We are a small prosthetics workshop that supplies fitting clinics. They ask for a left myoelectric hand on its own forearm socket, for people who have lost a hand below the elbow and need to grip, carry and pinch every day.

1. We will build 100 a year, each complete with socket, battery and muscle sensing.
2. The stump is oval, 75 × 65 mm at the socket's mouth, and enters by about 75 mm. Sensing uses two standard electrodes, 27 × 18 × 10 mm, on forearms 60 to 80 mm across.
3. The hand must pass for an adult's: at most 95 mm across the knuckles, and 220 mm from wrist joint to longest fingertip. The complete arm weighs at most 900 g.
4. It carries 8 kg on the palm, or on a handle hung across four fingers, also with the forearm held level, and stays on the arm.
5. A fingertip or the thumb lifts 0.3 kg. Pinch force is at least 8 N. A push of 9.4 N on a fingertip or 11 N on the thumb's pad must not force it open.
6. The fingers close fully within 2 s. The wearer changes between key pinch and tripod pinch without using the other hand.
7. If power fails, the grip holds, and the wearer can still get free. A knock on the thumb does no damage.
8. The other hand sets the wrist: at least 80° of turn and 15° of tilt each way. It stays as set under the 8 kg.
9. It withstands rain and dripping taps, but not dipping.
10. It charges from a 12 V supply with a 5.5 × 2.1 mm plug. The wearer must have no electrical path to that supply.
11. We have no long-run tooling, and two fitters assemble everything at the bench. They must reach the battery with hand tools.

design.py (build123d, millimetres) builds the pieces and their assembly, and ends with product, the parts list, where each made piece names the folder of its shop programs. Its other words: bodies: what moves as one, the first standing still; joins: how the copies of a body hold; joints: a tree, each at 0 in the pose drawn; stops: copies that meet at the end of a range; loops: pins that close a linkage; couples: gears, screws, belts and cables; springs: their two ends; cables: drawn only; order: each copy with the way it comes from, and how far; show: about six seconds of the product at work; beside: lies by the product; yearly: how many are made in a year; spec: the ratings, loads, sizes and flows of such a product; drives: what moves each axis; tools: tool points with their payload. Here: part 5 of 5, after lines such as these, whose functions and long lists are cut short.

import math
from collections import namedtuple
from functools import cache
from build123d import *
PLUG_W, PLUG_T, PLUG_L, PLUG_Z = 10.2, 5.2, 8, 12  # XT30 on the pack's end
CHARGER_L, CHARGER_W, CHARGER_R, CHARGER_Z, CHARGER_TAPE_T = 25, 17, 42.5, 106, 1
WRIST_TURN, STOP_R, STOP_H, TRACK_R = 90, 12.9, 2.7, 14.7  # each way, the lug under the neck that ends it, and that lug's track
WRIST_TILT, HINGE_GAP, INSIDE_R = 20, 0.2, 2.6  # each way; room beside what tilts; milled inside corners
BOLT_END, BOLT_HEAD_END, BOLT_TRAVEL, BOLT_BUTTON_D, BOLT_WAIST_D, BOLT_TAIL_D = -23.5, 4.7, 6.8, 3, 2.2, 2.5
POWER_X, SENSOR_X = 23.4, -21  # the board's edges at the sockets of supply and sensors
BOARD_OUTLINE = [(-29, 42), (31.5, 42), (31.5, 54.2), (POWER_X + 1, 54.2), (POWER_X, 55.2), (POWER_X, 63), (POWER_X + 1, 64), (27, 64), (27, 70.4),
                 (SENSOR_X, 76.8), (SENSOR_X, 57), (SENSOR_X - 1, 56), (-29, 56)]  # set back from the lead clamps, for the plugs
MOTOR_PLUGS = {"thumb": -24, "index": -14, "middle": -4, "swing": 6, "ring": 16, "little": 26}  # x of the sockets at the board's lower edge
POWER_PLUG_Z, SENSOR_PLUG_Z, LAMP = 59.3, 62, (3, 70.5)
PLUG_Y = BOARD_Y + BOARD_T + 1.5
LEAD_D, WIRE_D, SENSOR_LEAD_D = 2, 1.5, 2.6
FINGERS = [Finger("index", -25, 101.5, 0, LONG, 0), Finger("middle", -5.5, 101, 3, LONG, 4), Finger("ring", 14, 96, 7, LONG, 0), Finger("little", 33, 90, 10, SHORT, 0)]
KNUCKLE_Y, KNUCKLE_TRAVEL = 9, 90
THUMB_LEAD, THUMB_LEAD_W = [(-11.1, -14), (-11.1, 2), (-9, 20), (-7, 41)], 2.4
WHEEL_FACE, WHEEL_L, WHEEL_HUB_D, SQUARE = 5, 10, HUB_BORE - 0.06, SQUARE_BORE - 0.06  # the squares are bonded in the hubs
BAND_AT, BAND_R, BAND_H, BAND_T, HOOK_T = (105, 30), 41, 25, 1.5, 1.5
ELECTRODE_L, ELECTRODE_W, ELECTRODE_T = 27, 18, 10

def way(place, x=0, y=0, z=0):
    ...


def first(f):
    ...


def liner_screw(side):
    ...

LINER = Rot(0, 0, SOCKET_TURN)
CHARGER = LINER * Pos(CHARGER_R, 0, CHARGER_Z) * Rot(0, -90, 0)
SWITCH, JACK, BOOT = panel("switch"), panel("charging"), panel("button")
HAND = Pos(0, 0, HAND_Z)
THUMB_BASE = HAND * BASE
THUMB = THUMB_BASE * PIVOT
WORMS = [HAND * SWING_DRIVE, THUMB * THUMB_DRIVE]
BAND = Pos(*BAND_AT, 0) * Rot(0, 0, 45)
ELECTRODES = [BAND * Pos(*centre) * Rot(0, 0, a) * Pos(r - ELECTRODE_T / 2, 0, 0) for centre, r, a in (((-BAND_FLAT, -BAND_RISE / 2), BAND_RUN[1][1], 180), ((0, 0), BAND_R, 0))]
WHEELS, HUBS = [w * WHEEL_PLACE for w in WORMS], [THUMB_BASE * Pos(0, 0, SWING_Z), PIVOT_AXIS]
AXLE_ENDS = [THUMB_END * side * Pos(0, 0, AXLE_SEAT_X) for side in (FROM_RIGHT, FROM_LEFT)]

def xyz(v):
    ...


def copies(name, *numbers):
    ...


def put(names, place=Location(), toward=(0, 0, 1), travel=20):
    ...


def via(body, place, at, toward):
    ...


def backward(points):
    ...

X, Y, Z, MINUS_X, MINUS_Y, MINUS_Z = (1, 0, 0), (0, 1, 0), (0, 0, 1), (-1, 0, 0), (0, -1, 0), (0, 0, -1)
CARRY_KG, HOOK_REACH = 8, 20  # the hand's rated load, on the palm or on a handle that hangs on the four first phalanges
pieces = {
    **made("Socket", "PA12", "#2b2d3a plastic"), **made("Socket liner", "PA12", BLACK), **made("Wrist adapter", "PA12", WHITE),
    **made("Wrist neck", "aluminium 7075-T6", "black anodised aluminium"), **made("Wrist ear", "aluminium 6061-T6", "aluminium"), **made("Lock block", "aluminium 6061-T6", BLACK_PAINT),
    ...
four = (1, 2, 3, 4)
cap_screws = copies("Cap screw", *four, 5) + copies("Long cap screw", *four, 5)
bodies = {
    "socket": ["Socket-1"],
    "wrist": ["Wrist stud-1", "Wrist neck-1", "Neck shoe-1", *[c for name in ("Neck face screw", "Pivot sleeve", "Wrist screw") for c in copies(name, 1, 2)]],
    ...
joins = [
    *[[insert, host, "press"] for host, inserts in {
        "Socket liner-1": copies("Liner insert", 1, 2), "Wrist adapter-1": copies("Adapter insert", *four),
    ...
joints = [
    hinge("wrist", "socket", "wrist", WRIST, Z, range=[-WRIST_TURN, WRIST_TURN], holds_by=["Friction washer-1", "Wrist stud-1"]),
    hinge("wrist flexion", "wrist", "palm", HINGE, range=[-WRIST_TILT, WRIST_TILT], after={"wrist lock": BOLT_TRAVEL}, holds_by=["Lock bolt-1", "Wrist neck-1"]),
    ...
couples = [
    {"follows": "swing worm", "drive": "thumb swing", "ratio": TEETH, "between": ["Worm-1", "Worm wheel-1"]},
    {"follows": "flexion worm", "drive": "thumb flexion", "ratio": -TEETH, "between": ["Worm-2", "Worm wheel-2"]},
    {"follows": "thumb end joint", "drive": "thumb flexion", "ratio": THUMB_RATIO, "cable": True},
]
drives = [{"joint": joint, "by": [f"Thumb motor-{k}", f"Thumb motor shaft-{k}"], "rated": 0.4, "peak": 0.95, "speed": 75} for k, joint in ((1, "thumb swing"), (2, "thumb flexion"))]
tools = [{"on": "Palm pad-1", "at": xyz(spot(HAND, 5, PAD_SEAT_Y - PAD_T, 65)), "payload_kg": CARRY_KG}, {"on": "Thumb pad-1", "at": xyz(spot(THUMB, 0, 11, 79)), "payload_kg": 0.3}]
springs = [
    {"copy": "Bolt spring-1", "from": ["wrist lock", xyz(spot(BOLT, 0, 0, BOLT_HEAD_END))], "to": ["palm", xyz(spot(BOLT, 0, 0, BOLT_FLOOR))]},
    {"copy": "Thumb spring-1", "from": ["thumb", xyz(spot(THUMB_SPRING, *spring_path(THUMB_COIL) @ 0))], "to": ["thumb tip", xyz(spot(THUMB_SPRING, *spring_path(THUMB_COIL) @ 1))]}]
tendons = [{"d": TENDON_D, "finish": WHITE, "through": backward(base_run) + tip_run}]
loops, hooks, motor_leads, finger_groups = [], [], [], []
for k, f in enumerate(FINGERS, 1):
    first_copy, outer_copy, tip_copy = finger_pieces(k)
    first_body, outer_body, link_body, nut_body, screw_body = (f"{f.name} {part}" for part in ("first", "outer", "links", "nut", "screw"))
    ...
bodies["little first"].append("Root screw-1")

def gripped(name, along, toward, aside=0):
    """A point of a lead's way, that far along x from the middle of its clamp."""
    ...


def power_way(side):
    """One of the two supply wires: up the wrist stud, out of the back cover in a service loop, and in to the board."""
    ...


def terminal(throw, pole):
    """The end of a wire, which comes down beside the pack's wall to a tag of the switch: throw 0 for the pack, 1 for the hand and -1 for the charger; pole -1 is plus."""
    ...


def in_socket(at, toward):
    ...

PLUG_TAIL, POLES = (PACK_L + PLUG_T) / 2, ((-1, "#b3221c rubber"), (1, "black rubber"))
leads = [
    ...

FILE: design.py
    {"d": LEAD_D, "cores": 6, "finish": "#3a1512 rubber", "through": [  # flexion motor, with a loop of 95 mm, of which the thumb's full swing takes 80
        via("thumb", THUMB, (0, THUMB_LEAD[3][0] + 0.2, 39), (0, -0.1, -1)), via("thumb", THUMB, (0, *THUMB_LEAD[2]), (0, -0.1, -1)), via("thumb", THUMB, (0, *THUMB_LEAD[1]), MINUS_Z), via("thumb", THUMB, (0, THUMB_LEAD[0][0], -8), MINUS_Z),
        via("thumb base", THUMB_BASE, (-8, -16, 11), (-1, 0.6, 0)), via("palm", HAND, (-50, -2, 10.5), (-0.15, 1, 0)), via("palm", HAND, (-52, 22, 12), (0.1, 0.9, 0.4)), via("palm", HAND, (-44, 26, 20), (0.8, -0.6, 0.3)),
        gripped("thumb", -4, X), gripped("thumb", 2, X), via("palm", HAND, (-20, PLUG_Y, 28.5), Z), via("palm", HAND, (MOTOR_PLUGS["thumb"], PLUG_Y, BOARD_OUTLINE[0][1] + 1), Z)]},
    *[{"d": WIRE_D, "finish": finish, "through": [  # switch to hand
        *backward(terminal(1, s)), in_socket((-8 + s, 27.5, 20), (0, -0.8, 1)), in_socket((-5 + s, 13, 24.5), (0.4, -1, 0.1)), *power_way(s)]} for s, finish in POLES],
    *[{"d": WIRE_D, "finish": finish, "through": [  # battery plug to switch, in a loop over the pack
        in_socket((PLUG_TAIL, -PLUG_L, PLUG_Z - 2.5 * s), MINUS_Y), in_socket((26.5, -15 - s, 22.5), (-0.6, 0.1, 1)), in_socket((0, -13 - s, 23.5), MINUS_X), in_socket((-19, -13 - s, 24), MINUS_X),
        in_socket((-28 - s, -4, 25.5), Y), in_socket((-20, 13, 26.5 + s), (0.5, 1, 0)), in_socket((-15 + s, 27, 19), (0.1, 0.5, -1)), *terminal(0, s)]} for s, finish in POLES],
    *[{"d": WIRE_D, "finish": finish, "through": [  # charger to switch
        via("socket", CHARGER, (CHARGER_W / 2 - 1, -8 + s, 2.5), (1, 0, 0.3)), in_socket((33, -6 + s, 20), (-0.6, 0.1, 1)), in_socket((18, -5 + s, 23.3), MINUS_X), in_socket((-12, -2 + s, 23.3), (-1, 0.3, 0)),
        in_socket((-22.5 + s, 15, 23.8), Y), in_socket((-21.5 + s, 25, 17), (0.1, 0.4, -1)), *terminal(-1, s)]} for s, finish in POLES],
    *[{"d": WIRE_D, "finish": finish, "through": [  # charging socket to charger
        via("socket", JACK, (0, 1.5 * s, -13), MINUS_Z), in_socket((30, 20.8, 7 - 1.5 * s), (1, -0.4, -0.3)), via("socket", CHARGER, (-1.5 * s, CHARGER_L / 2 - 1, 2.5), (0, -1, -0.3))]} for s, finish in POLES],
    {"d": SENSOR_LEAD_D, "cores": 4, "finish": "#4a403c rubber", "through": [
        via("palm", HAND, (SENSOR_X + 0.5, PLUG_Y, SENSOR_PLUG_Z), MINUS_X), gripped("sensor", -6, MINUS_X), via("palm", HAND, (-61, -1, 34), (-0.6, -0.6, -0.6)), via("palm", HAND, (-94, -33, 5), (-0.6, -0.6, -0.55)),
        via("socket", HAND, (-98, -38, -8), (0.3, 0.3, -1)), via("socket", HAND, (-78, -22, -46), (0.15, 0.1, -1)), via("socket", Location(), (-76, 0, 12), (0.1, 0.7, -0.7)), via("socket", Location(), (-40, 58, 1.4), (1, 0.5, 0)),
        via("socket", Location(), (30, 58, 1.4), (1, -0.6, 0)), via("socket", ELECTRODES[0], (18, -6, 27), (-0.3, 0.3, 1)), via("socket", ELECTRODES[0], (0, -4, ELECTRODE_L), MINUS_Z)]},
    {"d": 1.4, "cores": 3, "finish": "white rubber", "through": [  # on to the second electrode
        via("socket", ELECTRODES[0], (0, 4, ELECTRODE_L), Z), via("socket", BAND, (-32, -24, 37), (0.6, -1, 0)), via("socket", BAND, (0, 1 - BAND_R, 31), X), via("socket", BAND, (30, -24, 37), (0.6, 1, 0)), via("socket", ELECTRODES[1], (0, -4, ELECTRODE_L), MINUS_Z)]},
]


def worm_group(k, name):
    at = WORMS[k - 1]
    return {"group": name, "steps": [
        {"put": [f"Worm-{k}"]}, put(f"Worm bush-{k}", at, Z, 8), put(f"Worm shim-{k}", at, MINUS_Z, 8), put(f"End bush-{k}", at, MINUS_Z, 8),
        put([f"Thumb motor-{k}", f"Thumb motor shaft-{k}"], at, Z, 15), put(f"Worm screw-{k}", at, Y, 8)]}


def wheel_group(k, name):
    return {"group": name, "steps": [{"put": [f"Worm wheel-{k}"]}, put(f"Slip ring-{k}", WHEELS[k - 1], Z, 8), put(f"Wheel hub-{k}", WHEELS[k - 1], Z, 12)]}


order = [
    *finger_groups, worm_group(1, "swing drive"), worm_group(2, "flexion drive"), wheel_group(1, "swing wheel"), wheel_group(2, "flexion wheel"),
    {"group": "flexion set", "steps": [{"put": ["@flexion drive"]}, put("@flexion wheel", WORMS[1], MINUS_Y, 10)]},
    {"group": "tip back", "steps": [{"put": ["Thumb tip back-1"]}, put("Thumb insert-1", THUMB, X, 8), put("Thumb pad-1", THUMB, X, 15)]},
    {"group": "tip front", "steps": [{"put": ["Thumb tip front-1"]}, put("Thumb ferrule-2", THUMB, MINUS_X, 14)]},
    {"group": "thumb", "steps": [
        {"put": ["Thumb back-1"]}, put("@flexion set", THUMB, X, 15), put("Thumb spring-1", THUMB, X, 10), put("Thumb front-1", THUMB, X, 15), put(copies("Gear screw", 1, 2, 3), THUMB, MINUS_X, 18),
        put("Thumb axle-1", THUMB, X, 22), put("@tip back", THUMB, MINUS_X, 22), put("@tip front", THUMB, X, 15), put("Thumb screw-1", THUMB, X, 18),
        *[put(f"{name}-{k}", at, Z, 8) for k, at in enumerate(AXLE_ENDS, 1) for name in ("Axle washer", "Axle screw")]]},
    {"group": "thumb on base", "steps": [
        {"put": ["Thumb base-1"]}, {"put": ["Thumb ferrule-1"], "path": [xyz(way(THUMB_BASE, *MINUS_X) * 5), xyz(way(THUMB_BASE, *MINUS_Y) * 20)]},
        put("@thumb", THUMB_BASE, MINUS_Y, 35), put("Pivot shaft-1", THUMB, MINUS_X, 26), put("Shaft washer-2", THUMB, X, 8), put("Shaft screw-2", THUMB, X, 10)]},
    {"group": "lid", "steps": [{"put": ["Swing lid-1"]}, put("Tie insert-2", HAND, Y, 8)]},
    {"group": "shell", "steps": [
        {"put": ["Palm shell-1"]}, put("Tie insert-1", HAND, Y, 15), {"put": ["@swing wheel"], "path": [[0, 0, WHEEL_L], xyz(way(THUMB_BASE, *MINUS_Y) * 25)]}, put("@swing drive", HAND, Y, 25), put("@lid", HAND, Y, 15), put(copies("Lid screw", 1, 2, 3), HAND, Y, 15),
        put("@thumb on base", THUMB_BASE, MINUS_Y, 25), put("Swing shaft-1", HAND, Z, 80), put("Shaft washer-1", HAND, MINUS_Z, 8), put("Shaft screw-1", HAND, MINUS_Z, 10)]},
    {"group": "cradle", "steps": [{"put": ["Drive cradle-1"]}, put(copies("Shell insert", 1, 2) + copies("Pad insert", 1, 2), HAND, MINUS_Y, 8)]},
    {"group": "ear", "steps": [{"put": ["Wrist ear-1"]}, put("Bolt spring-1", HAND, MINUS_X, 14)]},
    {"group": "neck", "steps": [
        {"put": ["Wrist neck-1"]}, put("Neck shoe-1", HAND, MINUS_Y, 10), put(copies("Neck face screw", 1, 2), HAND, MINUS_Y, 10), put("Lock bolt-1", HAND, MINUS_X, 28), put("@ear", HAND, X, 18), put("Lock block-1", HAND, MINUS_X, 24),
        put("Pivot sleeve-1", HAND, X, 14), put("Pivot sleeve-2", HAND, MINUS_X, 14), put("Wrist apron-1", HAND, MINUS_Y, 10), put(copies("Neck face screw", 3, 4), HAND, MINUS_Y, 10)]},
    {"group": "wrist", "steps": [
        {"put": ["Wrist plate-1"]}, put("Shell insert-3", HAND, MINUS_Y, 8), put("Side insert-1", HAND, X, 8), put(copies("Wrist bracket", 1, 2), HAND, Z, 15), put("@neck", HAND, MINUS_Z, 10), put(copies("Neck screw", *four), HAND, Z, 30)]},
    {"group": "hand", "steps": [
        {"put": ["Frame-1"]}, *[put(f"@{f.name}", HAND, MINUS_Y, 30) for f in FINGERS], put("Root screw-1", HAND * first(FINGERS[3]), X, 10), put("@cradle", HAND, MINUS_Y, 25), put(copies("Cradle screw", *four, 5), HAND, MINUS_Y, 18),
        put(["End cap-1", *copies("Knuckle cap", *four)], HAND, MINUS_Y, 20), put(cap_screws, HAND, MINUS_Y, 20), *[put(copies(name, *four), HAND, Y, 12) for name in ("Tendon eye", "Tendon adjuster", "Tendon screw")],
        put("@shell", HAND, MINUS_Y, 40), put(["Tie screw-1", "Stay screw-1"], HAND, Y, 20),
        put(copies("Shell screw", 1, 2), HAND, MINUS_Y, 15), put("@wrist", HAND, MINUS_Z, 25), put(copies("Foot screw", *four), HAND, Y, 12), put("Heel screw-1", HAND, MINUS_Y, 15), put(["Side screw-1", "Corner screw-1"], HAND, X, 10),
        put("Palm pad-1", HAND, MINUS_Y, 8), put(copies("Pad screw", 1, 2), HAND, MINUS_Y, 10), put("Control board-1", HAND, Y, 10), put(copies("Board screw", *four), HAND, Y, 10)]},
    {"group": "adapter", "steps": [
        {"put": ["Wrist adapter-1"]}, put(copies("Adapter insert", *four), toward=MINUS_Z), *[put(name, toward=MINUS_Z, travel=35) for name in ("Friction washer-2", "Wrist stud-1", "Friction washer-1")]]},
    {"group": "liner", "steps": [
        {"put": ["Socket liner-1"]}, *[put(f"Liner insert-{k}", liner_screw(s), Z, 10) for k, s in ((1, -1), (2, 1))], put("Shuttle lock-1", LINER, MINUS_X, 55), put(copies("Lock screw", 1, 2), toward=MINUS_Z, travel=95),
        put("Battery tape-1", travel=35), put("Battery-1", travel=35), {"put": copies("Battery strap", 1, 2), "in_place": "threaded"}, put("Battery plug-1", LINER, MINUS_Y, 15)]},
    {"group": "cover", "steps": [{"put": ["Back cover-1"]}, put("Lamp lens-1", HAND, Y, 8)]},
    {"group": "sleeve", "steps": [{"put": ["Locking sleeve-1"]}, put("Lock pin-1", travel=10)]},
    {"group": "band", "steps": [{"put": ["Sensor band-1"]}, put("Hook tape-1", travel=30), put(copies("Electrode", 1, 2), travel=30)]},
    {"put": ["Socket-1"]}, *[put(name, travel=10) for name in ("Spring shim-1", "Disc spring-1", "Disc spring-2", "Pressure plate-1")], put("@adapter"), put(copies("Adapter screw", *four), toward=MINUS_Z, travel=100),
    put("Charger tape-1", CHARGER, Z, 15), put("Charger-1", CHARGER, Z, 15), put("Power switch-1", SWITCH, Z, 25), put("Charging socket-1", JACK, Z, 20), put("Socket nut-1", JACK, MINUS_Z, 15),
    put("@liner", toward=MINUS_Z, travel=90), *[put(f"Liner screw-{k}", liner_screw(s), Z, 15) for k, s in ((1, -1), (2, 1))], put("Button boot-1", BOOT, Z, 15), put("@sleeve", toward=MINUS_Z, travel=105),
    put("@hand", travel=20), put("Wrist screw-1", HAND, X, 18), put("Wrist screw-2", HAND, MINUS_X, 18),
    put("@cover", HAND, Y, 20), put(copies("Cover screw", *four), HAND, Y, 15), put("@band", travel=30),  # the supply's crimped contacts are led up the stud, clicked into their plug and plugged in before the cover goes on
]


def grip(*shares):
    """Knuckle angles for the four fingers, as shares of their travel."""
    return {f"{f.name} knuckle": share * KNUCKLE_TRAVEL - f.bent for f, share in zip(FINGERS, shares)}


def tilt(angle, locked):
    """The wrist's hinge, and the bolt that locks it."""
    return {"wrist flexion": angle, "wrist lock": 0 if locked else BOLT_TRAVEL}


product = {
    "name": "Myoelectric hand prosthesis, left, on its socket",
    "yearly": 100,
    "pieces": pieces, "bodies": bodies, "joins": joins, "joints": joints, "loops": loops, "couples": couples, "springs": springs, "drives": drives, "tools": tools + hooks,
    "stops": [*[{"joint": "wrist", "at": s * WRIST_TURN, "between": ["Wrist neck-1", "Wrist adapter-1"]} for s in (-1, 1)],
              *[{"joint": "wrist flexion", "at": s * WRIST_TILT, "between": ["Wrist ear-1", "Wrist neck-1"]} for s in (-1, 1)],
              *[{"joint": "wrist lock", "at": at, "between": ["Lock bolt-1", leaf]} for at, leaf in ((0, "Lock block-1"), (BOLT_TRAVEL, "Wrist ear-1"))]],
    "cables": tendons + motor_leads + leads,
    "order": order,
    "beside": ["Sensor band-1", "Hook tape-1", *copies("Electrode", 1, 2)],
    "show": [
        {"move": {"thumb swing": 62}, "seconds": 0.9},
        {"move": {**grip(0.6, 0.58, 0.75, 0.75), "thumb flexion": 13, **tilt(0, False)}, "seconds": 1.2},
        {"move": {**grip(0.1, 0.1, 0.1, 0.1), "thumb flexion": -15, "thumb swing": -10, **tilt(-WRIST_TILT, False)}, "seconds": 1.1},
        {"move": {**grip(0.8, 0.9, 0.9, 0.9), "thumb flexion": 33.5, "wrist": 30, **tilt(-WRIST_TILT, True)}, "seconds": 1.2},
        {"move": {**grip(0, 0.9, 0.9, 0.9), "thumb flexion": 28, **tilt(-WRIST_TILT, False)}, "seconds": 1.2},
        {"move": {**grip(0, 4 / KNUCKLE_TRAVEL, 0, 0), "thumb flexion": 0, "thumb swing": 0, "wrist": 0, **tilt(0, False)}, "seconds": 1.4},
        {"move": tilt(0, True), "seconds": 0.2},
    ],
    "spec": {
        "grams": 820, "volts": 7.4,
        "loads": [
            {"on": "Palm pad-1", "newtons": 10 * CARRY_KG, "way": [0, 1, 0], "at": tools[0]["at"]},
            {"on": "Thumb pad-1", "newtons": 11, "way": xyz(way(THUMB, *MINUS_Y)), "at": tools[1]["at"]},
            *[{"on": tool["on"], "newtons": 9.4, "way": [0, 1, 0], "at": tool["at"]} for tool in tools[2:]],
            *[{"on": hook["on"], "newtons": 10 * hook["payload_kg"], "way": [0, 1, 0], "at": hook["at"]} for hook in hooks]]},
}
